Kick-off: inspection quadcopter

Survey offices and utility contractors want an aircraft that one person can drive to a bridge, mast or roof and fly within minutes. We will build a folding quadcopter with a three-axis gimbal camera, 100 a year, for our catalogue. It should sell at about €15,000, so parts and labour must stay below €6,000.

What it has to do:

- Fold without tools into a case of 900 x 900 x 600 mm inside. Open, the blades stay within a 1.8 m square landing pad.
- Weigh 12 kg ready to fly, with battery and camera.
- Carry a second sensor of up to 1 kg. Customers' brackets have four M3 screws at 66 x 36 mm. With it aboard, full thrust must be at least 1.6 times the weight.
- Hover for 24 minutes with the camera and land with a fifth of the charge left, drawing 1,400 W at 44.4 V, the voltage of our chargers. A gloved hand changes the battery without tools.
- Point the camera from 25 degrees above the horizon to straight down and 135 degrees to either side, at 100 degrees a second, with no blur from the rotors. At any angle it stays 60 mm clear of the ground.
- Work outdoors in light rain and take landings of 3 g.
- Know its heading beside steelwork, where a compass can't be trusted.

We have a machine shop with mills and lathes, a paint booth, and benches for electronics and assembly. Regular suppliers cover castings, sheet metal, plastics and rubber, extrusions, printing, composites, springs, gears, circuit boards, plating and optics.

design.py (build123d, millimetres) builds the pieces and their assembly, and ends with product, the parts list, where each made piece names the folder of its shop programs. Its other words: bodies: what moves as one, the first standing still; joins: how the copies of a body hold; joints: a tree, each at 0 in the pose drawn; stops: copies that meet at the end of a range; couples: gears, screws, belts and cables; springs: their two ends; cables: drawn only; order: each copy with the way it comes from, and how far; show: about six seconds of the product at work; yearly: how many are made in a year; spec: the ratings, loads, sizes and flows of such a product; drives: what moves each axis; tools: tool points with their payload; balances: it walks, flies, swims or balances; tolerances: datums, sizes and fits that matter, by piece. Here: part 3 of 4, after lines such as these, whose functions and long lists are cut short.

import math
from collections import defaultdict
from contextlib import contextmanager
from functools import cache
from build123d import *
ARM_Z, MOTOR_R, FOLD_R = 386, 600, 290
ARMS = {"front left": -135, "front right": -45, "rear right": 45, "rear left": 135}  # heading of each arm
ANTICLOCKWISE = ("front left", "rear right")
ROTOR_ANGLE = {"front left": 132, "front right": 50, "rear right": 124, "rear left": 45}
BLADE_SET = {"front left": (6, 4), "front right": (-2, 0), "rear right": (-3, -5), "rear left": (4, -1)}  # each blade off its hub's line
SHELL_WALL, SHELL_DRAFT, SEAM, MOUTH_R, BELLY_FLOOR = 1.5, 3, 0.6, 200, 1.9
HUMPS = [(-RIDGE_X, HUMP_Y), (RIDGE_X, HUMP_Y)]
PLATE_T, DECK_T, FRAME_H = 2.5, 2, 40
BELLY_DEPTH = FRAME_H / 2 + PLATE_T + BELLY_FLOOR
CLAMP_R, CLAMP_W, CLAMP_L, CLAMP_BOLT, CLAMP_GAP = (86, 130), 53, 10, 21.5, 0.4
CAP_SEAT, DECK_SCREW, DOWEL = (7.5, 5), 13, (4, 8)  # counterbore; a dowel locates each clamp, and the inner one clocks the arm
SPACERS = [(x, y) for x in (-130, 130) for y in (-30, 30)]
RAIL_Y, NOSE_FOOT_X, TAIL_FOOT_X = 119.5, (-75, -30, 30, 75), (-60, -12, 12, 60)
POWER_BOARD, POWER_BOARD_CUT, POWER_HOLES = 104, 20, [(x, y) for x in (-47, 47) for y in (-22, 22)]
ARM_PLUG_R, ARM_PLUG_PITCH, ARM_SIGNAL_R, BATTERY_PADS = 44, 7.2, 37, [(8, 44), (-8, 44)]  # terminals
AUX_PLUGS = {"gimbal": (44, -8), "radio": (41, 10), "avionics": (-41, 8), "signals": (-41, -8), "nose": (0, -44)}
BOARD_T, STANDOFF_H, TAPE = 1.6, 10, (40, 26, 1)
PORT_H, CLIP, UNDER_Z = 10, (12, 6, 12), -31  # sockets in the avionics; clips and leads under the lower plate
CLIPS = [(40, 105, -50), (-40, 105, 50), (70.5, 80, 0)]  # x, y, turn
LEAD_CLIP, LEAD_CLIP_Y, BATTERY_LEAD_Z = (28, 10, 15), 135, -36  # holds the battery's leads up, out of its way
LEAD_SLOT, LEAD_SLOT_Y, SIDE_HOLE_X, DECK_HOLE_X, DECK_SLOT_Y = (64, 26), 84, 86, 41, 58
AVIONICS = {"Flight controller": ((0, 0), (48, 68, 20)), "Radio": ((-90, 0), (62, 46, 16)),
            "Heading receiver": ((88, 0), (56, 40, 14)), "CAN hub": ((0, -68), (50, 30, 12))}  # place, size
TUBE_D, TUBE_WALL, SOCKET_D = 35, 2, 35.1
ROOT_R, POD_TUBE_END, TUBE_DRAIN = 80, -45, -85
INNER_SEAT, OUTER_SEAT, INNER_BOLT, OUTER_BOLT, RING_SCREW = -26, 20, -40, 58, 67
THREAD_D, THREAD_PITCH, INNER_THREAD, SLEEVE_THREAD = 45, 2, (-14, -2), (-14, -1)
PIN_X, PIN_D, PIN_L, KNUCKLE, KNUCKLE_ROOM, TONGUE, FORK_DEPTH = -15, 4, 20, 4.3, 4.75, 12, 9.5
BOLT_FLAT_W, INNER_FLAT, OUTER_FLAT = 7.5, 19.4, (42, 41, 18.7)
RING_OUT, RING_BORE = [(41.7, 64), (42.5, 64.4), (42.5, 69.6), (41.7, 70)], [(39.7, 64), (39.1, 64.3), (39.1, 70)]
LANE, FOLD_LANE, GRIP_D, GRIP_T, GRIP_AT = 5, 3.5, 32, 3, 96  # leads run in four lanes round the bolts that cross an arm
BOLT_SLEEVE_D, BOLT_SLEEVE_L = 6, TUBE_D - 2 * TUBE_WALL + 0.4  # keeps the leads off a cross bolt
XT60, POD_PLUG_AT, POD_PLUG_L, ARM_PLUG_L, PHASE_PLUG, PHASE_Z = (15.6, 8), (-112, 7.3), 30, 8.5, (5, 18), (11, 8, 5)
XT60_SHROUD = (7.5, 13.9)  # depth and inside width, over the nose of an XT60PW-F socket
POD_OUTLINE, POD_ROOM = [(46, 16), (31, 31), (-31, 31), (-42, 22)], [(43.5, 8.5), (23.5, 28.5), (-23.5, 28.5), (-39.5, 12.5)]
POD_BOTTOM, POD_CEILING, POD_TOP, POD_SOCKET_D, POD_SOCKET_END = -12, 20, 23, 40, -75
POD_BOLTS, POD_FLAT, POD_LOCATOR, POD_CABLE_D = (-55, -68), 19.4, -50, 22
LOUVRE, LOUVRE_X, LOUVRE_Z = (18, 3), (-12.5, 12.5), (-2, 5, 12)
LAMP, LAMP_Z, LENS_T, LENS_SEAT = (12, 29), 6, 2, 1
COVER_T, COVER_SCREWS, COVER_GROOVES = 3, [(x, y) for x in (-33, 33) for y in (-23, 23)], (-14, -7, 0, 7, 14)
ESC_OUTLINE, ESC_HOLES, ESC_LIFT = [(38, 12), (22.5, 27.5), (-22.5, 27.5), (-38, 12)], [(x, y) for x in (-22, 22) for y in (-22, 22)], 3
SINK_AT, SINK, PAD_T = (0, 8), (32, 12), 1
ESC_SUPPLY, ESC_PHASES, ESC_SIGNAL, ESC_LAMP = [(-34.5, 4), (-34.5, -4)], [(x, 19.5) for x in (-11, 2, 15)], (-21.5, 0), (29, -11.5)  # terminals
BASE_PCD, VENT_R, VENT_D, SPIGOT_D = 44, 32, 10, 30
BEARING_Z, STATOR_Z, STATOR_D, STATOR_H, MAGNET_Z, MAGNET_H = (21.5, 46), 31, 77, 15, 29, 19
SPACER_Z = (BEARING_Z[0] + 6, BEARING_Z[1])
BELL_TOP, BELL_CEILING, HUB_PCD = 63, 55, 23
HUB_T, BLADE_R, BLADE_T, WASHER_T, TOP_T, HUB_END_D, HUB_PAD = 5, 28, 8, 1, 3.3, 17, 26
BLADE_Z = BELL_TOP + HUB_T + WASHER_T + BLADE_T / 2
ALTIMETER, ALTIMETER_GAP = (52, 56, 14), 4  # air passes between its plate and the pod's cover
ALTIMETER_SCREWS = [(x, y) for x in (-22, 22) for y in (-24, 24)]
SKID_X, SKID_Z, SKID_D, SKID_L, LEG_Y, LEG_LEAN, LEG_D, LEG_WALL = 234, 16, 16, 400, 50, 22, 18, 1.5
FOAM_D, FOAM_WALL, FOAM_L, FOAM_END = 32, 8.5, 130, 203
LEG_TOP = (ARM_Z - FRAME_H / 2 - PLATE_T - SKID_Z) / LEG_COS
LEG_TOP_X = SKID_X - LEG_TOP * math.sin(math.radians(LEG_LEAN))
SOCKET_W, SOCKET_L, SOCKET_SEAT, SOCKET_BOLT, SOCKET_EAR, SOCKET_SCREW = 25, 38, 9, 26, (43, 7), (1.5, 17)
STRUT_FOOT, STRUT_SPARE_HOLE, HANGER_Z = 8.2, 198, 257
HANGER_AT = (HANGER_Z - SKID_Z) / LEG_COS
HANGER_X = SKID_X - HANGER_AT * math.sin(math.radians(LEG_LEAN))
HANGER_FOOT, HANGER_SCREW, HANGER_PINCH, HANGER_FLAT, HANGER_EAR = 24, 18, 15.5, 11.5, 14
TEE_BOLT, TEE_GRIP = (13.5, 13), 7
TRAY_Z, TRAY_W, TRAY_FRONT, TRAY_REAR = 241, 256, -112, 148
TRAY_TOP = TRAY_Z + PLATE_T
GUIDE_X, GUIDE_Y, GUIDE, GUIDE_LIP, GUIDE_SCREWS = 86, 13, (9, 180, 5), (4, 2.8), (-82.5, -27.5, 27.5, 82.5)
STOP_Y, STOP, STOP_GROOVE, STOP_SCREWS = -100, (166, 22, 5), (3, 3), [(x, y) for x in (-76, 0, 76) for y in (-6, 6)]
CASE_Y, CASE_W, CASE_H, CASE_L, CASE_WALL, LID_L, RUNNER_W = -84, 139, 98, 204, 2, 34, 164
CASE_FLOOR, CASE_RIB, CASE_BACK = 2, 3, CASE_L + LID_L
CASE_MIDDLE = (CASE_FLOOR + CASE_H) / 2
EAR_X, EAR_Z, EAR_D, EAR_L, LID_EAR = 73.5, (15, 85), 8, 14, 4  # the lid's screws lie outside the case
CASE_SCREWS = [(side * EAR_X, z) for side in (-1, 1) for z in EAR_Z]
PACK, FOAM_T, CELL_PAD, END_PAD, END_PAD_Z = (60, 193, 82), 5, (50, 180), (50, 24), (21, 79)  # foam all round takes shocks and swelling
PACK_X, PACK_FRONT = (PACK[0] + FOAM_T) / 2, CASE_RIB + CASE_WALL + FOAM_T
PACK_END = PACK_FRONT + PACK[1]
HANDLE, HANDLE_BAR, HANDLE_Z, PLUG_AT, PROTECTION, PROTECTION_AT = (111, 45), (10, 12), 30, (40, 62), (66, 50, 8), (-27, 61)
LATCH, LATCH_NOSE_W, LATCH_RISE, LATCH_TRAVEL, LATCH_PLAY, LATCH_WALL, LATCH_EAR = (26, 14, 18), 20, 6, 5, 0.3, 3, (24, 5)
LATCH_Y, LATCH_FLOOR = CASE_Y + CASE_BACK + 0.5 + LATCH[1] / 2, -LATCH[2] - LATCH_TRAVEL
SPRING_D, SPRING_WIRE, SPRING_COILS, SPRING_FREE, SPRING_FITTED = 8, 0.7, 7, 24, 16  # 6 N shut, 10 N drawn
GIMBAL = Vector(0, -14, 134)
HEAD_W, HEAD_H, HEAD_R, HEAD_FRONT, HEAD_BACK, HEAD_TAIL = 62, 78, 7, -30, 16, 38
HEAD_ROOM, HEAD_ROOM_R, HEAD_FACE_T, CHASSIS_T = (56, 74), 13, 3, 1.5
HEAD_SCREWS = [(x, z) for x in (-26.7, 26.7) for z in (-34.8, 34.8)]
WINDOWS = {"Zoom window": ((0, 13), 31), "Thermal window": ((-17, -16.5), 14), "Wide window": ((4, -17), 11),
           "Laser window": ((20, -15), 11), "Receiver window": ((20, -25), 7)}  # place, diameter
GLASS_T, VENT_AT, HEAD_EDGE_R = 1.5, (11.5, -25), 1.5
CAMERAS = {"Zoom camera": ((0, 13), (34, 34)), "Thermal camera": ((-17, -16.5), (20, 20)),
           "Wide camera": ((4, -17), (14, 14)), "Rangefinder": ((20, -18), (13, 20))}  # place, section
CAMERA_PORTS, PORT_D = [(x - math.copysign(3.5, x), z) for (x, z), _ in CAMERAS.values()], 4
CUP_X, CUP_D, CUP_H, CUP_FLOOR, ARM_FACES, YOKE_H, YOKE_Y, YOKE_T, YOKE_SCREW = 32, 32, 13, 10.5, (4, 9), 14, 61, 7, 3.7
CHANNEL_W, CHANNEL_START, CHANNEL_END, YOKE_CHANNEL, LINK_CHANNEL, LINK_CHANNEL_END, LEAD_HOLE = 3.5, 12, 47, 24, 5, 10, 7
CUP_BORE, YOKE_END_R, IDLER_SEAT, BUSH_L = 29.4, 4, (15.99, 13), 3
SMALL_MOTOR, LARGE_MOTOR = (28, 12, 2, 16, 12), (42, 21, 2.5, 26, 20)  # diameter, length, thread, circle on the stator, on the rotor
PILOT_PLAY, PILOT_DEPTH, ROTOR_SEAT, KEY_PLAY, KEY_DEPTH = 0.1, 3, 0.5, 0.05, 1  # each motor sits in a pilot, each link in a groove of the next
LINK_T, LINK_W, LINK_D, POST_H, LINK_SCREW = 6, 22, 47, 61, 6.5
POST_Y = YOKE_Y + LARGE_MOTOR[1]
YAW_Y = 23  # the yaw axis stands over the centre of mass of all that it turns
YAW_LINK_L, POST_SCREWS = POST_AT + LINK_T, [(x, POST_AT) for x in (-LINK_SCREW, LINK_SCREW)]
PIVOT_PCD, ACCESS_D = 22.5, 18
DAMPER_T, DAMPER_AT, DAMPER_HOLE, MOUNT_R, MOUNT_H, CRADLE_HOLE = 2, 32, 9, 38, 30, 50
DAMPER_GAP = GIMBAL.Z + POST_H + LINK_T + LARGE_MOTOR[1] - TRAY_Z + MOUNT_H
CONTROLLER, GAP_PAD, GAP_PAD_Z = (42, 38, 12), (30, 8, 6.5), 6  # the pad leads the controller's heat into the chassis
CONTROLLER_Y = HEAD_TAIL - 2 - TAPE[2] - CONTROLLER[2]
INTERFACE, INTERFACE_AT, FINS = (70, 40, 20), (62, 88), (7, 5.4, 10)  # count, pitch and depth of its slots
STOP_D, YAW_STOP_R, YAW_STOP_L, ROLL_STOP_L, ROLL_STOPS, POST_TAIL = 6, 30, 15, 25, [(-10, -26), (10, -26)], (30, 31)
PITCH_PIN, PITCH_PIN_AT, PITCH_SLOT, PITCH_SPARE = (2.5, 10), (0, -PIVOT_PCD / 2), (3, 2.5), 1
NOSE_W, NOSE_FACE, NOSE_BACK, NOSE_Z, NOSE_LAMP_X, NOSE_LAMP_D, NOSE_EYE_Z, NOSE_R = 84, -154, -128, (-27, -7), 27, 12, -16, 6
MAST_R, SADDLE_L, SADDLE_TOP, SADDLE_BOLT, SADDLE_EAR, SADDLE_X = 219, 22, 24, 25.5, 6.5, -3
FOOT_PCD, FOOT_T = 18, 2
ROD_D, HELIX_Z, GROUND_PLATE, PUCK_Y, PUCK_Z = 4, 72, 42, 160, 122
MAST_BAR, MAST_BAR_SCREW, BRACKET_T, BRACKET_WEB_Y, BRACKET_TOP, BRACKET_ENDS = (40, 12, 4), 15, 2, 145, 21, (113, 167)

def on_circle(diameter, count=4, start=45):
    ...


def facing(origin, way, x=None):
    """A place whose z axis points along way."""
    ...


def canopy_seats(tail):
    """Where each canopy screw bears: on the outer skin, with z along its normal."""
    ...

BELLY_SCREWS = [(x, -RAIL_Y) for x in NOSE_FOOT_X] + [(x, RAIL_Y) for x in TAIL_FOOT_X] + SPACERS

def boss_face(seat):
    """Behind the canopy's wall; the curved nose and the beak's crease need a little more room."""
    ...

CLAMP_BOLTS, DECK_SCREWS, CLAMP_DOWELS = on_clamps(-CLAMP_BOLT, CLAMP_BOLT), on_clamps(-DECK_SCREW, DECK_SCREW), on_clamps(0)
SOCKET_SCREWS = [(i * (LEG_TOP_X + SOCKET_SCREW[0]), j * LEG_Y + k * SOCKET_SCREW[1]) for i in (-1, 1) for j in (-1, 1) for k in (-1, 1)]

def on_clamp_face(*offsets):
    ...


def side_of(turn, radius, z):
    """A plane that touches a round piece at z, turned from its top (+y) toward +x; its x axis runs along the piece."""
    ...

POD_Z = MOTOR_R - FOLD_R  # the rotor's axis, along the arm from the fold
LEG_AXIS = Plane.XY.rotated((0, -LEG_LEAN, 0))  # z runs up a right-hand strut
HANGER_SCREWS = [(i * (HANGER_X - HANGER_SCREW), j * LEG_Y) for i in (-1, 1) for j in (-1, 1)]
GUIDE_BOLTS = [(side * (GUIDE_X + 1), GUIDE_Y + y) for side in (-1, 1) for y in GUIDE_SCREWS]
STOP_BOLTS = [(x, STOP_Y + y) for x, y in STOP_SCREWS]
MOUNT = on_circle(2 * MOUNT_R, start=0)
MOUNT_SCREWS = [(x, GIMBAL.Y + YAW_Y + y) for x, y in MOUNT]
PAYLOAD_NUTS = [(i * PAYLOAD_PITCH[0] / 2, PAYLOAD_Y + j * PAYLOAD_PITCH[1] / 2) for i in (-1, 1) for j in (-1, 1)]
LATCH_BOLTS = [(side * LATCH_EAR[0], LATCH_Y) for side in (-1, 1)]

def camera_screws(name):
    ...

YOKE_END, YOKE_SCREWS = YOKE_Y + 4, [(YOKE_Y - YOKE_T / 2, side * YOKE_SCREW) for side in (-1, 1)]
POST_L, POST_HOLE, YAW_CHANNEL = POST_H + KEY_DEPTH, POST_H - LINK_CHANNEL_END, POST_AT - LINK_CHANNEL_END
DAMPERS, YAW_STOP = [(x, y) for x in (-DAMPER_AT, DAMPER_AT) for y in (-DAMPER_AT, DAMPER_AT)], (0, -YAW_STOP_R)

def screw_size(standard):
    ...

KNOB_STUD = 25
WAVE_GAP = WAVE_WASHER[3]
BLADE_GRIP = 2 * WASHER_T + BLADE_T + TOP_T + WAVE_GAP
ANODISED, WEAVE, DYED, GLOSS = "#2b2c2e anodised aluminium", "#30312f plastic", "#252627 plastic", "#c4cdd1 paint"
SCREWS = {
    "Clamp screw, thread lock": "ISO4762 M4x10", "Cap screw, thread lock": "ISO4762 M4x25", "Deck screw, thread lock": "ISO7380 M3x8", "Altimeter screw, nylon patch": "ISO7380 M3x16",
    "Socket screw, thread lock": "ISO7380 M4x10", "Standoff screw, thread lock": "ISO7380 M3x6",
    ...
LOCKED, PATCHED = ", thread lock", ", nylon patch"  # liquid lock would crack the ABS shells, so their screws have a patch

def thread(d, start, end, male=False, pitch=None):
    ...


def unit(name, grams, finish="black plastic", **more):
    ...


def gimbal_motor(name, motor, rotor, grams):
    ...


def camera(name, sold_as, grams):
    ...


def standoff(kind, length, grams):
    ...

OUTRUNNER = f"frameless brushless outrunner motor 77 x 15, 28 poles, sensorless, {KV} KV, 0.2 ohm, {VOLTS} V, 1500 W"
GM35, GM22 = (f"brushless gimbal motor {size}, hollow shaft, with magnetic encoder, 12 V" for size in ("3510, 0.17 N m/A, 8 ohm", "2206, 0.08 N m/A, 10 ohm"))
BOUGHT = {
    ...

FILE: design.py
    "Clamp dowel": {"bought": "ISO2338 4x8", "finish": "stainless steel"}, "Pitch stop pin": {"bought": "ISO2338 2.5x10", "finish": "stainless steel"},
    "Hinge pin": {"bought": "ISO2338 4x20", "finish": "stainless steel"}, "Sleeve O-ring": {"bought": "ORING 42x2"},
    "Motor bearing inner": {"bought": "BEARING 6901"}, "Motor bearing outer": {"bought": "BEARING 6901"},
    "Idler bearing inner": {"bought": "BEARING 688"}, "Idler bearing outer": {"bought": "BEARING 688"},
    "Standoff": standoff("hexagon", STANDOFF_H, 0.5), "Cradle standoff": standoff("hexagon", MOUNT_H, 1.6),
    "Yaw stop": standoff("round", YAW_STOP_L, 0.9), "Roll stop": standoff("round", ROLL_STOP_L, 1.5),
    "Altimeter spacer": unit("spacer 3.2 x 6 x 4, aluminium", 0.2, ANODISED),
    "Shaft washer": unit("washer DIN 9021 M5, stainless", 1.5, "stainless steel"),
    "Blade washer": unit("PTFE thrust washer 6.2 x 16 x 1", 0.4, material="PTFE"),
    "Blade screw, thread lock": unit("low-head shoulder screw 6 x 14, M5", 4.5, "stainless steel", material="stainless steel 304",
                                     threads=[thread(5, (0, 0, -BLADE_GRIP), (0, 0, -BLADE_GRIP - HUB_T), True)]),
    "Latch knob, thread lock": unit("mushroom knob 22 with a stud M4 x 25", 7, threads=[thread(4, (0, 0, 0), (0, 0, -KNOB_STUD), True)]),
    "Motor stator": unit(OUTRUNNER, 260, "#5b3524 paint"),
    "Magnet ring": unit(OUTRUNNER, 110, "steel"),
    "Pod lamp": unit("LED strip module 12 V 2 W", 3, "#cfe4ff plastic"), "Nose lamp": unit("LED spot 12 V 0.5 W", 4, "#f4f1dc plastic"),
    "Altimeter": unit("radar altimeter 24 GHz, CAN, 5 V 1.5 W", 60, ANODISED, threads=[thread(2.5, (x, y, 0), (x, y, 5.5)) for x, y in ALTIMETER_SCREWS]),
    "Flight controller": unit("flight controller with IMU and barometer, 5 V 3 W", 90, ANODISED),
    "Radio": unit("video and control radio 2.4 GHz with fan, 12 V 8 W", 75), "CAN hub": unit("CAN hub, 5 V", 22),
    "Heading receiver": unit("dual-antenna RTK receiver, 5 V 1.5 W", 45),
    "Radio antenna": unit("stub antenna 2.4 GHz on a bulkhead socket", 9, threads=[thread(6, (0, 0, 0), (0, 0, -7), True, 0.75)]),
    "Helix antenna": unit("GNSS helix antenna, SMA", 25, "#2f3133 plastic", threads=[thread(2.5, (x, y, 0), (x, y, 6.5)) for x, y in on_circle(FOOT_PCD)]),
    "Satellite puck": unit("GNSS receiver with compass, CAN, 5 V 0.5 W", 40, "#2f3133 plastic", threads=[thread(2.5, (x, y, 0), (x, y, 7)) for x, y in on_circle(FOOT_PCD)]),
    "Pilot camera": unit("FPV camera 12 V 1 W", 8),
    "Cell pack": unit("semi-solid lithium battery 6S 22.2 V 16 Ah, 355 Wh, 10C", 1300, "#3d5a8a plastic"),
    "Battery protection": unit("12S protection board 150 A with fuse, balancer and thermistor", 60, "green plastic"),
    "Battery socket": unit("AS150U anti-spark panel socket, 140 A", 18), "Battery plug": unit("AS150U anti-spark cable plug, 140 A", 16),
    "Gap pad": unit("silicone gap pad 30 x 8 x 6.5, 6 W/mK", 4, "#7f96b2 plastic", material="silicone"),
    "Gimbal bush": unit("silicone cable bush 7 x 5.6", 0.1, "black rubber", material="silicone"),
    "Cable clip": unit("self-adhesive cable clip, nylon", 0.8, material="PA6"),
    "Lead clip": unit("self-adhesive cable saddle 22 x 10, nylon", 2, material="PA6"),
    "Bolt sleeve": unit("silicone tube 3 x 6, 31.4 long", 0.8, "black rubber", material="silicone"),
    "Fold bush": unit("split silicone cable bush 19 x 16", 0.7, "black rubber", material="silicone"),
    "Arm plug": unit("XT60 cable plug, 60 A", 4, "yellow plastic"), "Pod plug": unit("XT60 cable plug and socket, 60 A", 8, "yellow plastic"),
    "Phase plug": unit("3.5 mm bullet plug and socket in a sleeve, 40 A", 1.5),
    "Slot grommet": unit("oval rubber grommet 64 x 26", 3, "black rubber", material="rubber EPDM"),
    "Lead bush": unit("silicone cable bush 10 x 8.4", 0.3, "black rubber", material="silicone"),
    "Damper": unit("hollow silicone damper ball 15 x 11, Shore 30 A", 2, "black rubber", material="silicone"),
    **{f"{axis} {half}": gimbal_motor(name, motor, half == "rotor", grams) for half in ("stator", "rotor")
       for axis, name, motor, grams in (("Yaw", GM35, LARGE_MOTOR, 45), ("Roll", GM35, LARGE_MOTOR, 45), ("Pitch", GM22, SMALL_MOTOR, 15))},
    "Zoom camera": camera("Zoom camera", "10x zoom camera block, 12 V 3 W", 85), "Thermal camera": camera("Thermal camera", "thermal camera core 640 x 512, 5 V 1 W", 28),
    "Wide camera": camera("Wide camera", "wide-angle camera module, 5 V 0.5 W", 10), "Rangefinder": camera("Rangefinder", "laser rangefinder module, 5 V 1 W", 14),
    "Gimbal interface": unit("gimbal interface and video encoder in a finned case, with keyed supply, video, micro-coax and payload sockets, 12 V 5 W", 70, ANODISED),
    "Gimbal controller": unit("three-axis gimbal driver, 1.5 A an axis, with IMU and video serialiser, 12 V 2 W", 30, "green plastic"),
    **{name: unit(f"coated {'germanium' if name == 'Thermal window' else 'glass'} window {d} x 1.5", round(d * d / 300, 1), finish, material="glass")
       for (name, (_, d)), finish in zip(WINDOWS.items(), ("#4a3f46 glass", "#b9c2cc glass", "#1fa896 glass", "#1fa896 glass", "#16343a glass"))}}


# ---------------------------------------------------------------- Assembly
class Bench:
    """Keeps the place and body of each copy, its joins, and the order in which the copies go together."""

    def __init__(self):
        self.places, self.bodies, self.joins, self.steps, self.body = defaultdict(list), defaultdict(list, frame=[]), [], [], "frame"

    def fit(self, piece, *places, way=(0, 0, 1), travel=60, body=None, together=False, **joins):
        """Puts in copies of a piece from way, in the piece's own coordinates; joins names what they are glued, pressed or clamped to."""
        names = []
        for place in places:
            self.places[piece].append(place)
            names.append(name := f"{piece}-{len(self.places[piece])}")
            self.bodies[body or self.body].append(name)
            self.joins += [[name, other, how] for how, other in joins.items()]
            direction = heading(place, way)
            if together or len(names) > 1 and direction == self.steps[-1]["from"]:
                self.steps[-1]["put"].append(name)
            else:
                self.steps.append({"put": [name], "from": direction, "travel": travel})
        return names[0] if len(names) == 1 else names

    def screw(self, piece, *places, body=None):
        return self.fit(piece, *places, travel=screw_size(SCREWS[piece])[1] + 3, body=body)

    def bolt(self, piece, *places, grip):
        self.screw(piece, *places)
        self.fit("Lock nut M3", *[place * Pos(0, 0, -grip) * FLIP for place in places], travel=10)

    @contextmanager
    def aside(self, name, way, travel, **more):
        """What is put in within this block is built aside, and then comes as one from way."""
        outer, self.steps = self.steps, []
        yield
        outer += [{"group": name, "steps": self.steps}, {"put": ["@" + name], "from": list(way), "travel": travel, **more}]
        self.steps = outer


def heading(place, way):
    return [round(n, 6) for n in (place * Pos(*way)).position - place.position]


def point(place, *at):
    return [round(n, 3) for n in (place * Pos(*at)).position]


def pattern(place, points, z=0):
    return [place * Pos(x, y, z) for x, y in points]


def under(place, points, z=0):
    return [at * FLIP for at in pattern(place, points, z)]


FLIP, UP, DOWN = Rot(180, 0, 0), (0, 0, 1), (0, 0, -1)
BODY, TRAY, EYE = Pos(0, 0, ARM_Z), Pos(0, 0, TRAY_Z), Pos(GIMBAL)
ARM = {arm: BODY * Rot(0, 0, turn) for arm, turn in ARMS.items()}
FOLD = {arm: at * Plane.YZ.offset(FOLD_R).location for arm, at in ARM.items()}
POD = {arm: at * Pos(MOTOR_R, 0, 0) for arm, at in ARM.items()}
ROTOR = {arm: at * Rot(0, 0, ROTOR_ANGLE[arm] - ARMS[arm]) for arm, at in POD.items()}
PIVOTS = {arm: [at * Rot(0, 0, turn) * Pos(BLADE_R, 0, BLADE_Z) for turn in (0, 180)] for arm, at in ROTOR.items()}
SIDES = [Rot(0, 0, turn) for turn in (0, 180)]
FLOOR, DECK_TOP = -FRAME_H / 2, FRAME_H / 2 + DECK_T
POWER_TOP = FLOOR + STANDOFF_H + BOARD_T
ARM_PLUG_END, ARM_PLUG_Z = ARM_PLUG_R + 15.5, POWER_TOP + 4.2  # the mouth of an arm's socket on the power board
CASE = Pos(0, CASE_Y, TRAY_TOP)
bench = Bench()


def build_motor(arm):
    pod, rotor, turning = POD[arm], ROTOR[arm], f"{arm} rotor"
    base = bench.fit("Motor base", pod)
    lower, upper = (pod * Pos(0, 0, z) for z in BEARING_Z)
    bench.fit("Motor bearing outer", upper, way=DOWN, travel=40, press=base)
    bench.fit("Motor bearing inner", upper, body=turning, together=True)
    bench.fit("Bearing spacer", pod, way=DOWN, travel=40)
    bench.fit("Shaft spacer", pod, way=DOWN, travel=40, body=turning)
    bench.fit("Preload spring", pod * Pos(0, 0, SPACER_Z[0]), way=DOWN, travel=20)
    bench.fit("Motor bearing outer", lower, way=DOWN, travel=20)
    bench.fit("Motor bearing inner", lower, body=turning, together=True)
    bench.fit("Motor stator", pod * Pos(0, 0, STATOR_Z), travel=30, glue=base)
    with bench.aside(f"{arm} bell", UP, 45):  # balanced as one, before it goes on
        bell = bench.fit("Motor bell", rotor, body=turning)
        bench.fit("Motor shaft", rotor, travel=45, body=turning, press=bell)
        bench.fit("Magnet ring", rotor * Pos(0, 0, MAGNET_Z), way=DOWN, travel=30, body=turning, glue=bell)
    bench.fit("Shaft washer", rotor * Pos(0, 0, BEARING_Z[0]) * FLIP, travel=10, body=turning)
    bench.screw("Shaft screw" + LOCKED, rotor * Pos(0, 0, BEARING_Z[0] - 1.2) * FLIP, body=turning)


def build_pod(arm):
    at, wall = POD[arm], POD_OUTLINE[0][0]
    pod = bench.fit("Pod", at)
    bench.fit("Lamp lens", at * facing((wall - LENS_SEAT, 0, LAMP_Z), (1, 0, 0), (0, 1, 0)), travel=10, glue=pod)
    bench.fit("Pod lamp", at * facing((POD_ROOM[0][0], 0, LAMP_Z), (-1, 0, 0), (0, 0, 1)), way=(-1, 0, 0), travel=40, glue=pod)
    with bench.aside(f"{arm} motor", UP, 20):
        build_motor(arm)
    bench.screw("Motor screw" + LOCKED, *under(at, on_circle(BASE_PCD), POD_CEILING))
    bench.fit("Lead bush", at * Pos(VENT_R, 0, POD_CEILING), way=DOWN, travel=40, press=pod)
    bench.fit("Phase plug", *[at * facing((x, PHASE_PLUG[1] / 2 + 1, z), (0, -1, 0), (1, 0, 0)) for (x, _), z in zip(ESC_PHASES, PHASE_Z)], way=(0, -1, 0), travel=40)
    with bench.aside(f"{arm} controller", DOWN, 25):
        bench.fit("Pod cover", at * Pos(0, 0, POD_BOTTOM))
        bench.fit("Thermal pad", at * Pos(*SINK_AT, POD_BOTTOM + ESC_LIFT - 0.9 * PAD_T), travel=10)
        bench.fit("Speed controller", at * Pos(0, 0, POD_BOTTOM + ESC_LIFT), travel=10)
        bench.screw("Small screw" + LOCKED, *pattern(at, ESC_HOLES, POD_BOTTOM + ESC_LIFT + BOARD_T))
    sole = POD_BOTTOM - COVER_T
    if arm == "front right":
        plate = at * Pos(0, 0, sole - ALTIMETER_GAP) * FLIP
        bench.fit("Altimeter spacer", *under(at, COVER_SCREWS, sole), travel=10)
        with bench.aside("altimeter", DOWN, 20):
            bench.fit("Altimeter plate", plate)
            bench.fit("Altimeter", plate * Pos(0, 0, DECK_T), travel=10)
            bench.screw("Small screw" + LOCKED, *under(plate, ALTIMETER_SCREWS))
        bench.screw("Altimeter screw" + PATCHED, *pattern(plate, COVER_SCREWS, DECK_T))
    else:
        bench.screw("Body screw" + PATCHED, *under(at, COVER_SCREWS, sole))


def tape(piece, place, carrier):
    pad = bench.fit("Tape pad", place, travel=30, glue=carrier)
    return bench.fit(piece, place * Pos(0, 0, TAPE[2]), travel=50, glue=pad)

def build_arm(arm):
    """The loom is threaded before the pod goes on; the fold's bushes and the grip are split, and follow it."""
    fold, outer = FOLD[arm], f"{arm} arm"

    def sleeve(tube, turn, *places, way):
        bench.fit("Bolt sleeve", *[fold * side_of(turn, -BOLT_SLEEVE_L / 2, z).location for z in places], way=(way, 0, 0), travel=45, press=tube)

    inner_tube = bench.fit("Inner tube", fold)
    sleeve(inner_tube, 0, INNER_BOLT, way=1)
    bench.fit("Root collar", fold * Pos(0, 0, MOUTH_R - FOLD_R), travel=80, press=inner_tube)  # stretched on by hand, like the skids' foam
    inner = bench.fit("Inner hinge", fold, glue=inner_tube)
    bench.fit("Fold bush", fold, travel=15, press=inner)
    bench.bolt("Arm bolt", fold * side_of(0, INNER_FLAT, INNER_BOLT).location, grip=2 * INNER_FLAT)
    bench.fit("Sleeve O-ring", fold * Pos(0, 0, INNER_THREAD[0] - 1.5), travel=25)
    bench.body = outer
    with bench.aside(f"{arm} outer hinge", heading(fold, UP), 20):
        hinge = bench.fit("Outer hinge", fold)
        bench.fit("Fold bush", fold * FLIP, travel=15, press=hinge)
    bench.fit("Hinge pin", fold * facing((PIN_X, -PIN_L / 2, 0), (0, 1, 0)), travel=40, body="frame", press=inner)
    bench.fit("Lock sleeve", fold, travel=100, body=f"{arm} sleeve")
    bench.fit("Stop ring", fold, travel=15)
    with bench.aside(f"{arm} outer tube", heading(fold, UP), 60):
        outer_tube = bench.fit("Outer tube", fold, glue=hinge)
        sleeve(outer_tube, 90, OUTER_BOLT, way=-1)
        for x in sorted(POD_BOLTS):
            sleeve(outer_tube, 90, POD_Z + x, way=1)
    bench.screw("Small screw" + LOCKED, fold * side_of(180, RING_OUT[1][0] / 2, RING_SCREW).location)
    bench.bolt("Arm bolt", fold * side_of(90, OUTER_FLAT[2], OUTER_BOLT).location, grip=2 * OUTER_FLAT[2])
    bench.fit("Pod plug", POD[arm] * Pos(POD_PLUG_AT[0], 0, POD_PLUG_AT[1]), way=(1, 0, 0), travel=80)
    with bench.aside(f"{arm} pod", heading(fold, UP), 50):
        build_pod(arm)
    bench.screw("Small screw" + LOCKED, POD[arm] * Pos(POD_LOCATOR, 0, POD_SOCKET_D / 2))
    bench.bolt("Arm bolt", *[POD[arm] * facing((x, POD_FLAT, 0), (0, 1, 0)) for x in POD_BOLTS], grip=2 * POD_FLAT)
    bench.body = "frame"
    bench.fit("Cable grip", fold * Pos(0, 0, GRIP_AT - FOLD_R), way=DOWN, travel=25, press=inner_tube)  # pushed in by hand, like all rubber bushes


def build_frame():
    plate = bench.fit("Lower plate", BODY * Pos(0, 0, FLOOR - PLATE_T))
    bench.fit("Slot grommet", *pattern(BODY, [(0, LEAD_SLOT_Y), (SIDE_HOLE_X, 0)], FLOOR - PLATE_T), travel=10, snap=plate)
    bench.fit("Cable clip", *[BODY * Pos(x, y, FLOOR - PLATE_T) * Rot(0, 0, turn) * FLIP for x, y, turn in CLIPS], travel=20, glue=plate)
    clamps = {arm: [ARM[arm] * Plane.YZ.offset(r).location for r in CLAMP_R] for arm in ARMS}
    for arm in ARMS:
        for at, rise in zip(clamps[arm], (1, -TUBE_WALL - 0.2)):  # the inner dowel stands through the tube's wall, the outer one ends under it
            with bench.aside(f"clamp {len(bench.places['Arm clamp']) + 1}", UP, 20):
                clamp = bench.fit("Arm clamp", at * Rot(0, 0, 180))
                bench.fit("Clamp dowel", at * facing((0, TUBE_WALL - TUBE_D / 2 + rise - DOWEL[1], 0), (0, 1, 0)), way=DOWN, travel=12, press=clamp)
    bench.screw("Clamp screw" + LOCKED, *under(BODY, CLAMP_BOLTS, FLOOR - PLATE_T))
    bench.fit("Leg socket", *[side * BODY * Pos(LEG_TOP_X, y, FLOOR - PLATE_T) for side in SIDES for y in (-LEG_Y, LEG_Y)], way=DOWN, travel=20)
    bench.screw("Socket screw" + LOCKED, *pattern(BODY, SOCKET_SCREWS, FLOOR))
    bench.fit("Standoff", *pattern(BODY, POWER_HOLES, FLOOR), travel=20)
    bench.screw("Standoff screw" + LOCKED, *under(BODY, POWER_HOLES, FLOOR - PLATE_T))
    bench.fit("Power board", BODY * Pos(0, 0, FLOOR + STANDOFF_H), travel=20)
    bench.screw("Standoff screw" + LOCKED, *pattern(BODY, POWER_HOLES, FLOOR + STANDOFF_H + BOARD_T))
    for arm in ARMS:
        with bench.aside(f"{arm} arm", UP, 90):
            build_arm(arm)
        bench.fit("Clamp cap", *clamps[arm], way=(0, 1, 0))
        bench.screw("Cap screw" + LOCKED, *[at * seat * Pos(0, 0, -CAP_SEAT[1]) for at in clamps[arm] for seat in on_clamp_face(-CLAMP_BOLT, CLAMP_BOLT)])
        plug = bench.fit("Arm plug", ARM[arm] * Pos(ARM_PLUG_END, 0, ARM_PLUG_Z))
        bench.steps[-1] = {"put": [plug], "path": [heading(ARM[arm], (XT60_SHROUD[0] + 1, 0, 0)), [0, 0, 40]]}  # down in front of its socket, then in
    with bench.aside("deck", UP, 120):
        deck = bench.fit("Deck", BODY * Pos(0, 0, FRAME_H / 2))
        bench.fit("Spacer", *pattern(BODY, SPACERS, FLOOR), way=DOWN, travel=10)
        bench.screw("Body screw" + PATCHED, *pattern(BODY, SPACERS, DECK_TOP))
        bench.fit("Radio antenna", *pattern(BODY, HUMPS, DECK_TOP), travel=15)
        bench.fit("Antenna nut" + LOCKED, *under(BODY, HUMPS, FRAME_H / 2), travel=10)
        for name, (at, _) in AVIONICS.items():
            tape(name, BODY * Pos(*at, DECK_TOP), deck)
    bench.screw("Deck screw" + LOCKED, *pattern(BODY, DECK_SCREWS, DECK_TOP))
    for piece, tail, feet in (("Nose frame", False, BELLY_SCREWS[:4]), ("Tail frame", True, BELLY_SCREWS[4:8])):
        with bench.aside(piece.lower(), (0, 1 if tail else -1, 0), 100):
            frame = bench.fit(piece, BODY)
            bench.fit("Insert M3", *under(BODY, feet, FLOOR), *[BODY * boss_face(seat).location for seat in canopy_seats(tail)], travel=10, press=frame)  # melted in, as in the hangers
    bench.fit("Belly", BODY * Rot(0, 180, 0), travel=80)
    bench.screw("Body screw" + PATCHED, *under(BODY, [at for at in BELLY_SCREWS if abs(at[0]) > NOSE_FOOT_X[2]], -BELLY_DEPTH))
    with bench.aside("nose camera", DOWN, 60):
        nose = bench.fit("Nose housing", BODY)
        bench.fit("Nose lamp", *[BODY * facing((x, NOSE_FACE + 10, NOSE_EYE_Z), (0, -1, 0)) for x in (-NOSE_LAMP_X, NOSE_LAMP_X)], travel=15, glue=nose)
        bench.fit("Pilot camera", BODY * facing((0, NOSE_FACE + 17, NOSE_EYE_Z - 1), (0, -1, 0), (1, 0, 0)), travel=20, glue=nose)
    bench.screw("Long body screw" + PATCHED, *under(BODY, BELLY_SCREWS[1:3], NOSE_Z[0]))


def build_legs():
    for side in SIDES:
        legs = [side * Pos(SKID_X, y, SKID_Z) * LEG_AXIS.location for y in (-LEG_Y, LEG_Y)]
        struts = bench.fit("Strut", *legs, way=DOWN)
        for leg, strut, out in zip(legs, struts, (-1, 1)):
            def across(x, half, z):
                return leg * facing((x, out * half, z), (0, out, 0))
            bench.bolt("Leg bolt", across(0, SOCKET_W / 2, LEG_TOP - SOCKET_BOLT), grip=SOCKET_W)
            at = side * Pos(HANGER_X, out * LEG_Y, HANGER_Z)
            with bench.aside(f"hanger on {strut}", heading(leg, DOWN), HANGER_AT + 30):
                hanger = bench.fit("Tray hanger", at, clamp=strut)
                bench.fit("Insert M4", at * Pos(-HANGER_SCREW, 0, TRAY_TOP - HANGER_Z) * FLIP, travel=12, press=hanger)
            bench.bolt("Leg bolt", across(0, HANGER_FLAT, HANGER_AT), grip=2 * HANGER_FLAT)
            bench.bolt("Pinch bolt", across(HANGER_PINCH, HANGER_EAR / 2, HANGER_AT), grip=HANGER_EAR)
        skid = bench.fit("Skid", side * facing((SKID_X, 0, SKID_Z), (0, 1, 0), LEG_AXIS.x_dir), way=(1, 0, 0))
        for leg, strut in zip(legs, struts):
            bench.fit("Tee half", leg, leg * Rot(0, 0, 180), way=(1, 0, 0), travel=30, clamp=strut)
            bench.bolt("Pinch bolt", *[leg * facing((TEE_GRIP, y, TEE_BOLT[1]), (1, 0, 0)) for y in (-TEE_BOLT[0], TEE_BOLT[0])], grip=2 * TEE_GRIP)
        bench.fit("Skid sleeve", *[side * facing((SKID_X, out * (FOAM_END - FOAM_L), SKID_Z), (0, out, 0)) for out in (-1, 1)], travel=FOAM_L + 10, press=skid)


def fit_gimbal_motor(axis, at, way, bodies):
    bench.fit(f"{axis} stator", at, way=way, travel=20, body=bodies[0])
    bench.fit(f"{axis} rotor", at, body=bodies[1], together=True)


def bush(carrier, *places, way=DOWN):
    bench.fit("Gimbal bush", *places, way=way, travel=12, press=carrier)


def build_camera():
    bench.body = "camera"
    shell = bench.fit("Camera shell", EYE)
    for name, ((x, z), _) in WINDOWS.items():
        bench.fit(name, EYE * facing((x, HEAD_FRONT + GLASS_T + 0.3, z), (0, -1, 0)), travel=15, glue=shell)
    bush(shell, EYE * Plane.YZ.offset(HEAD_W / 2 - ROTOR_SEAT - BUSH_L).location, way=UP)
    fit_gimbal_motor("Pitch", EYE * facing((CUP_X + CUP_FLOOR, 0, 0), (-1, 0, 0), (0, 1, 0)), DOWN, ("yoke", "camera"))
    bench.screw("Pitch rotor screw" + LOCKED, *pattern(EYE * facing((HEAD_ROOM[0] / 2, 0, 0), (-1, 0, 0), (0, 1, 0)), on_circle(SMALL_MOTOR[4])))
    pivot = EYE * facing((-HEAD_W / 2, 0, 0), (-1, 0, 0), (0, 1, 0))
    bench.fit("Pitch stop pin", pivot * Pos(*PITCH_PIN_AT, (HEAD_ROOM[0] - HEAD_W) / 2), travel=15, press=shell)
    bench.fit("Pitch pivot", pivot, travel=15)
    bench.screw("Camera screw" + LOCKED, *pattern(pivot, on_circle(PIVOT_PCD), 2))
    chassis = EYE * facing((0, HEAD_BACK + CHASSIS_T, 0), (0, -1, 0), (1, 0, 0))
    with bench.aside("cameras", (0, 1, 0), 50):
        bench.fit("Camera chassis", chassis)
        for name, (at, _) in CAMERAS.items():
            bench.fit(name, chassis * Pos(*at, CHASSIS_T), travel=50)
            bench.screw("Camera screw" + LOCKED, *under(chassis, camera_screws(name)))
    with bench.aside("camera cover", (0, 1, 0), 20):
        controller = tape("Gimbal controller", EYE * facing((0, HEAD_TAIL - 2, 0), (0, -1, 0), (1, 0, 0)), bench.fit("Camera cover", EYE))
        bench.fit("Gap pad", EYE * facing((0, CONTROLLER_Y, GAP_PAD_Z), (0, -1, 0), (1, 0, 0)), travel=20, glue=controller)
    bench.screw("Gimbal screw" + LOCKED, *under(chassis, HEAD_SCREWS, -3))


def build_gimbal():
    screw = "Gimbal screw" + LOCKED
    build_camera()
    bench.body = "yoke"
    right, left = (EYE * facing((side * CUP_X, 0, 0), (side, 0, 0), (0, 1, 0)) for side in (1, -1))
    bush(bench.fit("Motor arm", right, travel=20), right * Pos(CHANNEL_END, 0, ARM_FACES[0]), way=UP)
    bench.screw("Pitch stator screw" + LOCKED, *pattern(right, on_circle(SMALL_MOTOR[3]), CUP_H))
    with bench.aside("idler", (-1, 0, 0), 20):
        idler = bench.fit("Idler arm", left)
        bush(idler, left * Pos(CHANNEL_END, 0, ARM_FACES[0]), way=UP)
        bench.fit("Idler bearing outer", left * Pos(0, 0, ARM_FACES[0]), way=DOWN, travel=15, press=idler)
        bench.fit("Idler bearing inner", left * Pos(0, 0, ARM_FACES[0]), body="camera", together=True)
    bar, post = EYE * facing((0, YOKE_Y, 0), (0, 1, 0), (1, 0, 0)), EYE * facing((0, POST_Y, 0), (0, -1, 0), (1, 0, 0))
    with bench.aside("roll drive", UP, 50):
        bush(bench.fit("Yoke bar", bar), bar * Pos(0, 0, 2 - YOKE_T))
        fit_gimbal_motor("Roll", post, DOWN, ("pan", "yoke"))
        bench.screw(screw, *under(bar, on_circle(LARGE_MOTOR[4]), -YOKE_T))
    bench.screw(screw, *pattern(right, YOKE_SCREWS, ARM_FACES[1]), *pattern(left, YOKE_SCREWS, ARM_FACES[1]))
    bench.body = "pan"
    with bench.aside("roll post", (0, 1, 0), 30):
        bush(bench.fit("Roll post", post), *pattern(post, [(0, 0), (0, POST_HOLE)], -BUSH_L))
        bench.fit("Roll stop", *pattern(post, ROLL_STOPS), travel=10)
        bench.screw("Long body screw" + PATCHED, *under(post, ROLL_STOPS, -LINK_T))
    bench.screw(screw, *under(post, on_circle(LARGE_MOTOR[3]), -LINK_T))
    link = EYE * Pos(0, YAW_Y, POST_H + LINK_T)
    plate = link * Pos(0, 0, LARGE_MOTOR[1])
    with bench.aside("yaw drive", UP, 20):
        bush(bench.fit("Yaw link", link), link * Pos(0, 0, -BUSH_L))
        fit_gimbal_motor("Yaw", plate * FLIP, DOWN, ("frame", "pan"))
        bench.screw(screw, *under(link, on_circle(LARGE_MOTOR[4]), -LINK_T))
    bench.screw("Long body screw" + PATCHED, *pattern(link, POST_SCREWS))
    bench.body = "frame"
    seat = plate * Pos(0, 0, -DAMPER_GAP)
    with bench.aside("gimbal mount", UP, 40):
        cradle = bench.fit("Damper cradle", seat * Pos(0, 0, -DAMPER_T))
        bench.fit("Cradle standoff", *pattern(seat, MOUNT), travel=10)
        bench.screw("Deck screw" + LOCKED, *under(seat, MOUNT, -DAMPER_T))
        bench.fit("Yaw stop", *under(seat, [YAW_STOP], -DAMPER_T), travel=10)
        bench.screw("Deck screw" + LOCKED, seat * Pos(YAW_STOP))
        dampers = bench.fit("Damper", *pattern(seat, DAMPERS), travel=15, snap=cradle)
        carried = bench.fit("Damper plate", plate, travel=30)
    bench.joins += [[damper, carried, "snap"] for damper in dampers]
    bench.screw("Small screw" + LOCKED, *pattern(plate, on_circle(LARGE_MOTOR[3]), DAMPER_T))


LATCH_AT = TRAY * Pos(0, LATCH_Y, 0)


def build_latch():
    spring_end = LATCH_AT * Pos(0, 0, LATCH_FLOOR + SPRING_FITTED)
    with bench.aside("latch", DOWN, 20):
        bench.fit("Latch housing", LATCH_AT)
        bench.fit("Latch spring", LATCH_AT * Pos(0, 0, LATCH_FLOOR), travel=30)
        with bench.aside("latch bolt", UP, 30):
            bolt = bench.fit("Latch bolt", LATCH_AT, body="latch")
            bench.fit("Insert M4", spring_end * FLIP, travel=25, body="latch", press=bolt)
        bench.fit("Latch knob" + LOCKED, LATCH_AT * Pos(0, 0, LATCH_FLOOR - LATCH_WALL - 0.5) * FLIP, travel=KNOB_STUD + 3, body="latch")
    bench.bolt("Rail bolt", *pattern(TRAY, LATCH_BOLTS, PLATE_T), grip=PLATE_T + LATCH_EAR[1])


def build_tray():
    with bench.aside("tray", DOWN, 280):
        tray = bench.fit("Tray", TRAY)
        bench.fit("Press nut", *pattern(TRAY, PAYLOAD_NUTS, PLATE_T), travel=10, press=tray)  # the broaching kind for laminate
        bench.fit("Battery guide", *[TRAY * Pos(0, GUIDE_Y, PLATE_T) * side * Pos(GUIDE_X, 0, 0) for side in SIDES], travel=10)
        bench.fit("Battery stop", TRAY * Pos(0, STOP_Y, PLATE_T), travel=10)
        bench.bolt("Rail bolt", *pattern(TRAY, GUIDE_BOLTS + STOP_BOLTS, PLATE_T + GUIDE[2]), grip=PLATE_T + GUIDE[2])
        build_latch()
        tape("Gimbal interface", TRAY * Pos(*INTERFACE_AT) * Rot(0, 0, -90) * FLIP, tray)
        with bench.aside("gimbal", DOWN, 30):
            build_gimbal()
        bench.screw("Deck screw" + LOCKED, *pattern(TRAY, MOUNT_SCREWS, PLATE_T))
    bench.screw("Tray screw" + LOCKED, *under(TRAY, HANGER_SCREWS))


def build_masts():
    for arm in ("rear right", "rear left"):
        at = ARM[arm] * Pos(MAST_R, 0, 0)
        bench.fit("Mast saddle", at)
        bench.fit("Saddle cap", at * FLIP)
        bench.bolt("Pinch bolt", *pattern(at, [(SADDLE_X, -SADDLE_BOLT), (SADDLE_X, SADDLE_BOLT)], SADDLE_EAR), grip=2 * SADDLE_EAR)
        foot = bench.fit("Mast foot", at * Pos(0, 0, SADDLE_TOP))
        bench.screw("Foot screw", *pattern(at, on_circle(FOOT_PCD), SADDLE_TOP + FOOT_T))
        mast = bench.fit("Side mast", at * Pos(0, 0, SADDLE_TOP), glue=foot)
        with bench.aside(f"{arm} antenna", UP, 60):
            bench.fit("Helix antenna", at * Pos(0, 0, HELIX_Z))
            bench.fit("Antenna plate", at * Pos(0, 0, HELIX_Z) * FLIP, travel=10)
            bench.fit("Mast foot", at * Pos(0, 0, HELIX_Z - DECK_T) * FLIP, travel=10, glue=mast)
            bench.screw("Gimbal screw" + LOCKED, *under(at, on_circle(FOOT_PCD), HELIX_Z - DECK_T - FOOT_T))
    at = BODY * Pos(0, PUCK_Y, BRACKET_TOP + MAST_BAR[2])
    with bench.aside("centre mast", (0, 1, 0), 200):
        bracket = bench.fit("Mast bracket", BODY)
        bar = bench.fit("Mast bar", at * Pos(0, 0, -MAST_BAR[2]), travel=10)
        holder = bench.fit("Mast holder", at, travel=10, glue=bar)
        bench.bolt("Rail bolt", *pattern(at, [(-MAST_BAR_SCREW, 0), (MAST_BAR_SCREW, 0)]), grip=MAST_BAR[2] + BRACKET_T)
        mast = bench.fit("Centre mast", at, travel=40, glue=holder)
        with bench.aside("puck", UP, 20):
            puck = BODY * Pos(0, PUCK_Y, PUCK_Z)
            bench.fit("Satellite puck", puck)
            bench.fit("Mast foot", puck * FLIP, travel=10, glue=mast)
            bench.screw("Small screw" + LOCKED, *under(puck, on_circle(FOOT_PCD), -FOOT_T))
    bench.screw("Long body screw" + PATCHED, *under(BODY, BELLY_SCREWS[5:7], -BELLY_DEPTH - BRACKET_T))
    bench.fit("Lead clip", BODY * Pos(0, LEAD_CLIP_Y, -BELLY_DEPTH - BRACKET_T) * FLIP, travel=20, glue=bracket)


def build_propeller(arm):
    rotor, bench.body = ROTOR[arm], f"{arm} rotor"
    bench.fit("Hub", rotor * Pos(0, 0, BELL_TOP), travel=30)
    bench.screw("Hub screw" + LOCKED, *pattern(rotor, on_circle(HUB_PCD), BELL_TOP + HUB_T))
    for k, (pivot, turn) in enumerate(zip(PIVOTS[arm], BLADE_SET[arm]), 1):
        bench.fit("Blade washer", pivot * Pos(0, 0, -BLADE_T / 2 - WASHER_T), travel=30)
        bench.fit("CCW blade" if arm in ANTICLOCKWISE else "CW blade", pivot * Rot(0, 0, turn), body=f"{arm} blade {k}")
        bench.fit("Blade washer", pivot * Pos(0, 0, BLADE_T / 2), travel=30)
    bench.fit("Hub strap", rotor * Pos(0, 0, BLADE_Z + BLADE_T / 2 + WASHER_T), travel=30)
    seats = [pivot * Pos(0, 0, BLADE_T / 2 + WASHER_T + TOP_T) for pivot in PIVOTS[arm]]
    bench.fit("Wave washer", *seats, travel=10)
    bench.fit("Blade screw" + LOCKED, *[seat * Pos(0, 0, WAVE_GAP) for seat in seats], travel=25)
    bench.body = "frame"


def build_cells():
    """The self-adhesive pads go on the packs, which then slide into the case as one."""
    middle, pad = CASE * Pos(0, PACK_FRONT + PACK[1] / 2, CASE_MIDDLE), None
    for side in (-1, 1):
        at = middle * Pos(side * PACK_X, 0, 0)
        pack = bench.fit("Cell pack", at * Pos(0, 0, -PACK[2] / 2), way=(side, 0, 0), travel=20, **({"glue": pad} if pad else {}))
        bench.fit("Cell pad", *[at * facing((0, 0, up * PACK[2] / 2), (0, 0, up), (1, 0, 0)) for up in (-1, 1)], travel=10, glue=pack)
        bench.fit("End pad", *[CASE * facing((side * PACK_X, y, z), (0, way, 0), (1, 0, 0)) for y, z, way in
                               (*((PACK_FRONT, z, -1) for z in END_PAD_Z), (PACK_END, END_PAD_Z[0], 1))], travel=10, glue=pack)
        for out in (-1, 1) if side < 0 else (1,):
            pad = bench.fit("Cell pad", at * facing((out * PACK[0] / 2, 0, 0), (out, 0, 0), (0, 0, 1)), travel=10, glue=pack)


def build_battery():
    inlet = CASE * facing((PLUG_AT[0], CASE_BACK, PLUG_AT[1]), (0, 1, 0), (1, 0, 0))
    with bench.aside("battery", (0, 1, 0), 300, aside={copy: [0, 0, -LATCH_TRAVEL] for copy in bench.bodies["latch"]}):
        bench.fit("Battery case", CASE)
        with bench.aside("cells", (0, 1, 0), CASE_L):
            build_cells()
        with bench.aside("battery lid", (0, 1, 0), 20):
            lid = bench.fit("Battery lid", CASE)
            socket = bench.fit("Battery socket", inlet, travel=40, glue=lid)
            tape("Battery protection", CASE * facing((PROTECTION_AT[0], CASE_BACK - CASE_WALL, PROTECTION_AT[1]), (0, -1, 0), (1, 0, 0)), lid)
        bench.screw("Lid screw", *[CASE * facing((x, CASE_L + LID_EAR, z), (0, 1, 0)) for x, z in CASE_SCREWS])
    bench.fit("Battery plug", inlet, travel=40, press=socket)  # plugged in by hand


build_frame()
build_legs()
build_tray()
bench.fit("Canopy", BODY, travel=100)
bench.screw("Canopy screw" + PATCHED, *[BODY * seat.location for seat in canopy_seats(False) + canopy_seats(True)])
build_masts()
for arm in ARMS:
    build_propeller(arm)
build_battery()

def lead(d, *ways, finish="black rubber"):
    """A cable along straight runs with rounded corners. Each way is a body, a place, and corners in that place: x, y, z, and a radius if it isn't 3.3 d."""
    corners = [(body, (place * Pos(*at[:3])).position, at[3] if at[3:] else 3.3 * d) for body, place, *points in ways for at in points]
    runs = [(b[1] - a[1]).normalized() for a, b in zip(corners, corners[1:])]
    through = [(*corners[0][:2], runs[0])]
    for (body, at, radius), before, after in zip(corners[1:], runs, runs[1:]):
        back = max(radius * math.tan(math.radians(before.get_angle(after)) / 2), 1.5)
        through += [(body, at - before * back, before), (body, at + after * back, after)] if before != after else [(body, at, after)]
    through.append((*corners[-1][:2], runs[-1]))
    return {"d": d, "finish": finish, "through": [[body, [round(n, 2) for n in at], [round(n, 3) for n in way.normalized()]] for body, at, way in through]}


def inboard(d, *points, **more):
    return lead(d, ("frame", BODY, *points), **more)


RED, SOCKET_H = "red rubber", 4.2
# Waves of slack, 70 mm in all: the fold draws out 28, and a pod's plug comes clear of the open arm after 60. Radius and rise of each corner
INNER_SLACK = [(106, 0), (124, 11), (143, -15.5), (165, 15.5), (187, -15.5), (206, 11), (225, 0)]
OUTER_SLACK = [(380, -12), (398, -12), (398, 12), (422, 12), (422, -12), (446, -12), (446, 12), (464, 12)]
LAMP_LOOP = [(0, -22, 2.3), (0, -3, 1)]  # lets a pod's cover down far enough to reach the lamp's socket
# Loops that let the head's cover off far enough to reach the controller's sockets
HEAD_LOOP, CAMERA_LEAD_Y = [(0, 0), (-16, 0), (-16, 18), (4, 18)], CONTROLLER_Y - 1  # y and rise of the gimbal's leads beside the zoom camera
CAMERA_LOOPS = [((17, 27, 19), 33), ((12, 26, -19), -34), ((-19, CAMERA_LEAD_Y, -15), -2), ((-17, 30, -19), -31.5)]  # each camera's socket, and z where its lead crosses
ESC_TOP, PORT_Z = POD_BOTTOM + ESC_LIFT + BOARD_T, DECK_TOP + TAPE[2] + PORT_H


def over_fold(arm, side, up):
    """From the grip to the pod's plug, in one of four lanes; in the outer tube the supply runs outside the signal leads."""
    y, z, outer_y = side * LANE, up * LANE, side * (1.6 if up > 0 else LANE)
    inner = [(r, y, z + rise, 12) for r, rise in INNER_SLACK]
    outer = [(r, outer_y, rise, 11.8) for r, rise in OUTER_SLACK]
    bolts = FOLD_R + INNER_BOLT, FOLD_R + OUTER_BOLT
    return (("frame", ARM[arm], (GRIP_AT - 4, y, z), *inner, (bolts[0] + 5, y, z), (FOLD_R - 20, side * FOLD_LANE, up * FOLD_LANE)),
            (f"{arm} arm", ARM[arm], (FOLD_R + 20, side * FOLD_LANE, up * FOLD_LANE), (bolts[1] - 8, outer_y, z), (bolts[1] + 10, outer_y, z), *outer))


def over_plug(y):
    """A signal lead's way over the pod's plug, to the pod's cable way."""
    x, z = POD_PLUG_AT[0], POD_PLUG_AT[1] + XT60[1] / 2 + 1.4
    return (x - 6, math.copysign(1.6, y), z), (x + POD_PLUG_L + 4, math.copysign(1.6, y), z), (POD_BOLTS[0], y, 8.8)


def arm_leads(arm):
    outer, pod, (plug, plug_z) = f"{arm} arm", POD[arm], POD_PLUG_AT
    for (x, y), finish in zip(ESC_SUPPLY, (RED, "black rubber")):
        side = math.copysign(1, y)
        pole = side * ARM_PLUG_PITCH / 2
        yield lead(3.6, ("frame", ARM[arm], (ARM_PLUG_END - 0.5, pole, ARM_PLUG_Z), (ARM_PLUG_END + ARM_PLUG_L + 4, pole, ARM_PLUG_Z)), *over_fold(arm, side, -1),
                   (outer, pod, (plug - 5, pole, plug_z), (plug + POD_PLUG_L + 4, pole, plug_z), (POD_BOLTS[0], y, LANE), (x, y, LANE), (x, y, ESC_TOP)), finish=finish)
    yield lead(2.6, ("frame", ARM[arm], (ARM_SIGNAL_R, 0, POWER_TOP + SOCKET_H), (ARM_SIGNAL_R, 0, LANE)), *over_fold(arm, -1, 1),
               (outer, pod, *over_plug(-1.3), (*ESC_SIGNAL, 8.8), (*ESC_SIGNAL, ESC_TOP + SOCKET_H)))
    for k, ((x, y), z) in enumerate(zip(ESC_PHASES, PHASE_Z), -1):  # each with a plug, and a loop that lets the cover down by 50
        vent = (VENT_R + 1.3 * k, 2.4 * k)
        loop = min(vent[1], 0) - 18
        yield lead(2.6, (outer, pod, (x, y, ESC_TOP), (x, y, z), (x, loop, z), (vent[0], loop, z), (*vent, z), (*vent, STATOR_Z - 2)))
    yield lead(1.6, (outer, pod, (*ESC_LAMP, ESC_TOP + SOCKET_H), (*ESC_LAMP, 2.3), *LAMP_LOOP, (POD_ROOM[0][0] - 2.5, -3, 2.3)))


def altimeter_lead(arm):
    x, z = LOUVRE_X[0] - 4, POD_BOTTOM - COVER_T - ALTIMETER_GAP - DECK_T - ALTIMETER[2] / 2
    return lead(2.2, ("frame", BODY, (22, -62.5, PORT_Z - 4), (31, -62.5, PORT_Z - 4), (38, -17, PORT_Z - 1), (38, -17, 8)), ("frame", ARM[arm], (ROOT_R - 6, LANE, LANE)),
                *over_fold(arm, 1, 1), (f"{arm} arm", POD[arm], *over_plug(2.6), (x, 2.6, 8.8), (x, 20, LOUVRE_Z[1]), (x, 39, LOUVRE_Z[1]), (x, 39, z), (x, ALTIMETER[1] / 2 - 1.5, z)))


def battery_leads():
    y, z, top = CASE_Y + CASE_BACK + 18, TRAY_TOP + PLUG_AT[1] - ARM_Z, BATTERY_LEAD_Z
    poles = PLUG_AT[0] + 5, PLUG_AT[0] - 5
    for (x, pad), pole, finish in zip(BATTERY_PADS, poles, (RED, "black rubber")):
        yield inboard(6, (pole, y, z), (pole, y + 21, z), (pole, y + 21, top), (x, LEAD_CLIP_Y + 16, top), (x, LEAD_SLOT_Y, top), (x, LEAD_SLOT_Y, 15), (x, pad, 15), (x, pad, POWER_TOP), finish=finish)
    # In the lid: the link between the packs, plus to the socket, and minus through the protection board
    bend, board = PACK_END + 20, CASE_BACK - CASE_WALL - TAPE[2] - PROTECTION[2]
    for finish, *corners in ((RED, (-20, PACK_END, 84), (-20, bend, 84), (20, bend, 84), (20, PACK_END, 84)),
                             (RED, (-52, PACK_END, PLUG_AT[1]), (-52, bend, PLUG_AT[1]), (poles[0], bend, PLUG_AT[1])),
                             ("black rubber", (52, PACK_END, 44), (52, board - 3, 44), (PROTECTION_AT[0] - 15, board - 3, 44)),
                             ("black rubber", (PROTECTION_AT[0] + PROTECTION[0] / 2, board + 4, PLUG_AT[1]), (PLUG_AT[0] - 12, board + 4, PLUG_AT[1]))):
        yield lead(6, ("frame", CASE, *corners), finish=finish)
    for x, z in ((-10, 53), (45, 73)):  # balance and thermistor leads
        yield lead(2.5, ("frame", CASE, (x, PACK_END, z), (x, board - 1.25, z), (PROTECTION_AT[0] - 25, board - 1.25, z)))


def avionics_leads():
    for name in ("avionics", "signals"):
        x, y = AUX_PLUGS[name]
        yield inboard(3, (x, y, POWER_TOP + SOCKET_H), (x + 3, math.copysign(5.5, y), PORT_Z), (-21, math.copysign(5.5, y), PORT_Z))
    yield inboard(2.4, (*AUX_PLUGS["radio"], POWER_TOP + 7), (*AUX_PLUGS["radio"], 14), (-45, 16, 14), (-47, 5.5, PORT_Z), (-62, 5.5, PORT_Z))
    yield inboard(2.4, (-11, 31, PORT_Z), (-11, 44, PORT_Z), (-79, 44, PORT_Z), (-79, 20, PORT_Z))
    yield inboard(2.4, (21, 5.5, PORT_Z), (32, 5.5, PORT_Z), (52, 5.5, PORT_Z - 3), (63, 5.5, PORT_Z - 3))
    yield inboard(2.4, (0, -31, PORT_Z), (0, -38, PORT_Z), (0, -49, PORT_Z - 4), (0, -56, PORT_Z - 4))
    for (x, y), port, via in zip(HUMPS, (-101, -90), (84, 74)):  # radio antennas
        yield inboard(1.8, (x, y, DECK_TOP - 7), (x, y, 8), (0.75 * x, 113.5, 8), (0.6 * x, 113.5, PORT_Z), (-36, via, PORT_Z), (port, via - 22, PORT_Z), (port, 20, PORT_Z))
    for side, port, y, bow, foot in ((1, 77, 50, 106, 122), (-1, 88, 48, 111, 132)):  # heading antennas
        yield inboard(2, (side * 140, 167, HELIX_Z + 4), (side * bow, 172, HELIX_Z + 2, 16), (side * foot, 183, 4, 60), (side * 118, 170, UNDER_Z, 15), (side * 22, 90, UNDER_Z),
                      (side * 15, y, PORT_Z + 3 - 3 * side), (port, y, PORT_Z + 3 - 3 * side), (port, 27, PORT_Z - 3), (port, 17, PORT_Z - 3))
    yield inboard(3, (2, PUCK_Y + 30, PUCK_Z + 3), (7, PUCK_Y + 30, PUCK_Z - 18), (0, PUCK_Y + 11, BRACKET_TOP + 6), (0, PUCK_Y + 11, UNDER_Z), (0, LEAD_SLOT_Y + 5, UNDER_Z),
                  (0, DECK_SLOT_Y - 4, PORT_Z), (0, 31, PORT_Z))  # satellite receiver
    for x in (-NOSE_LAMP_X, NOSE_LAMP_X):
        yield inboard(1.2, (x, NOSE_FACE + 10, NOSE_EYE_Z), (x, NOSE_FACE + 20, NOSE_EYE_Z), (x, NOSE_FACE + 20, -2), (x / 20, AUX_PLUGS["nose"][1], 5), (x / 20, AUX_PLUGS["nose"][1], POWER_TOP + 7))
    yield inboard(1.2, (0, NOSE_FACE + 16.5, NOSE_EYE_Z), (0, NOSE_FACE + 20.5, NOSE_EYE_Z), (0, NOSE_FACE + 20.5, -3), (-14, -126, -3), (-40, -98, 0), (-40, -98, PORT_Z), (-79, -50, PORT_Z),
                  (-79, -20, PORT_Z))  # pilot camera


def head_loop(x, z):
    return [(x, y, z + rise) for y, rise in HEAD_LOOP]


def through_yoke(side, z):
    """From the roll axis along the yoke bar and one arm, in at the pitch axis and back to the gimbal controller."""
    bar, arm = YOKE_Y - YOKE_T - 1, CUP_X + CUP_FLOOR
    return (("yoke", EYE, (side * 0.9, bar, z), (side * YOKE_CHANNEL, bar, z), (side * (YOKE_CHANNEL + 5), CHANNEL_END, z), (side * (arm - 1.5), CHANNEL_END, z), (side * (arm - 1.5), 26, z), (side * (arm + 3), 0, z)),
            ("camera", EYE, *head_loop(side * 21 + z, z), (side * 22 + z, HEAD_BACK, 8 + z), (side * 19, CONTROLLER_Y, 10 + z)))

def down_post(x):
    """From the yaw axis under the link, through the post and down its back to the roll axis."""
    back = POST_Y + LINK_T + 1
    return "pan", EYE, (x, YAW_Y, POST_H), (x, POST_Y - 22, POST_H + 1), (x, POST_Y - 10, POST_HOLE), (x, back, POST_HOLE), (x, back, 0), (x, POST_Y - 2, 0)


def gimbal_leads():
    x, y = INTERFACE_AT
    floor, end, yaw_top = TRAY_Z - ARM_Z - 5, INTERFACE[0] / 2, POST_H + LINK_T + LARGE_MOTOR[1]
    for k, start in enumerate((((*AUX_PLUGS["gimbal"], POWER_TOP + 7), (*AUX_PLUGS["gimbal"], 8), (SIDE_HOLE_X - 8, -4, 8)),
                               ((-62, -5.5, PORT_Z), (-47, -5.5, PORT_Z), (-45, -16, 14), (SIDE_HOLE_X - 3, -4, 14)))):  # supply; video and control
        lane, rear, clip = 5 * k, TRAY_REAR + 6, CLIPS[-1][0] - 2.5
        yield inboard(2.4, *start, (SIDE_HOLE_X - 8 + lane, -4, UNDER_Z), (clip + lane, 25, UNDER_Z), (clip + lane, y, UNDER_Z), (SIDE_HOLE_X + lane, rear, -40), (SIDE_HOLE_X + lane, rear, floor),
                      (x + lane, y + end + 10, floor), (x + lane, y + end, floor))
    yield lead(1.6, ("frame", BODY, (x, y - end, floor), (x, y - end - 15, floor), (-0.9, GIMBAL.Y + YAW_Y, floor + 2)), ("frame", EYE, (-0.9, YAW_Y, yaw_top + 4)), down_post(-0.9), *through_yoke(-1, 0))
    yield lead(1.3, ("frame", EYE, (2, YAW_Y, yaw_top - 0.5)), down_post(0.9), *through_yoke(1, 0.7))
    yield lead(1.3, ("pan", EYE, (0.9, POST_Y - 0.5, -2)), *through_yoke(1, -0.7))
    yield lead(1.3, ("yoke", EYE, (CUP_X + CUP_FLOOR - 0.5, -1.5, 0)), ("camera", EYE, (24, -1.5, 0), *head_loop(24, 0)[1:], (21.5, HEAD_BACK + 2, 13), (18, CONTROLLER_Y, 16)))
    for (x, z), (socket, cross) in zip(CAMERA_PORTS, CAMERA_LOOPS):
        yield lead(2, ("camera", EYE, (x, HEAD_BACK - 1, z), (x, CAMERA_LEAD_Y, z), (x, CAMERA_LEAD_Y, cross), (*socket[:2], cross), socket))


# Leads end at their sockets, and a lead of several cores is drawn as one; the signal plugs are left out
# Rails. 44.4 V, 125 A peak: two 6S packs in series, protection board, anti-spark plug (the isolator), power board; to each arm 30 A at full throttle on a full battery.
# 12 V, 5 A from the power board: gimbal 3 A (electronics 1, motors 1.5, payload socket 0.5), radio and pilot camera 0.7 A, nose lamps 0.1 A.
# 5 V, 3.5 A: flight controller, receivers, hub, altimeter, 1.5 A in all.
# Each rotor: its own speed controller by three phase leads. It measures its current and its bridge's temperature, and holds 32 A if the rotor is fouled.
# Throttle from the flight controller over the power board; the pod's lamp on the controller's 12 V.
# Yaw, roll and pitch motors with their encoders, and the four cameras: the gimbal controller, by one lead each. Radio fan: inside the radio.
# Altimeter: CAN hub. Satellite puck: flight controller. Helix antennas: heading receiver. The pilot's kill switch stops all four throttles by radio.
cables = [*(cable for arm in ARMS for cable in arm_leads(arm)), altimeter_lead("front right"), *battery_leads(), *avionics_leads(), *gimbal_leads()]


if __name__ == "__main__":
    AT = bench.places
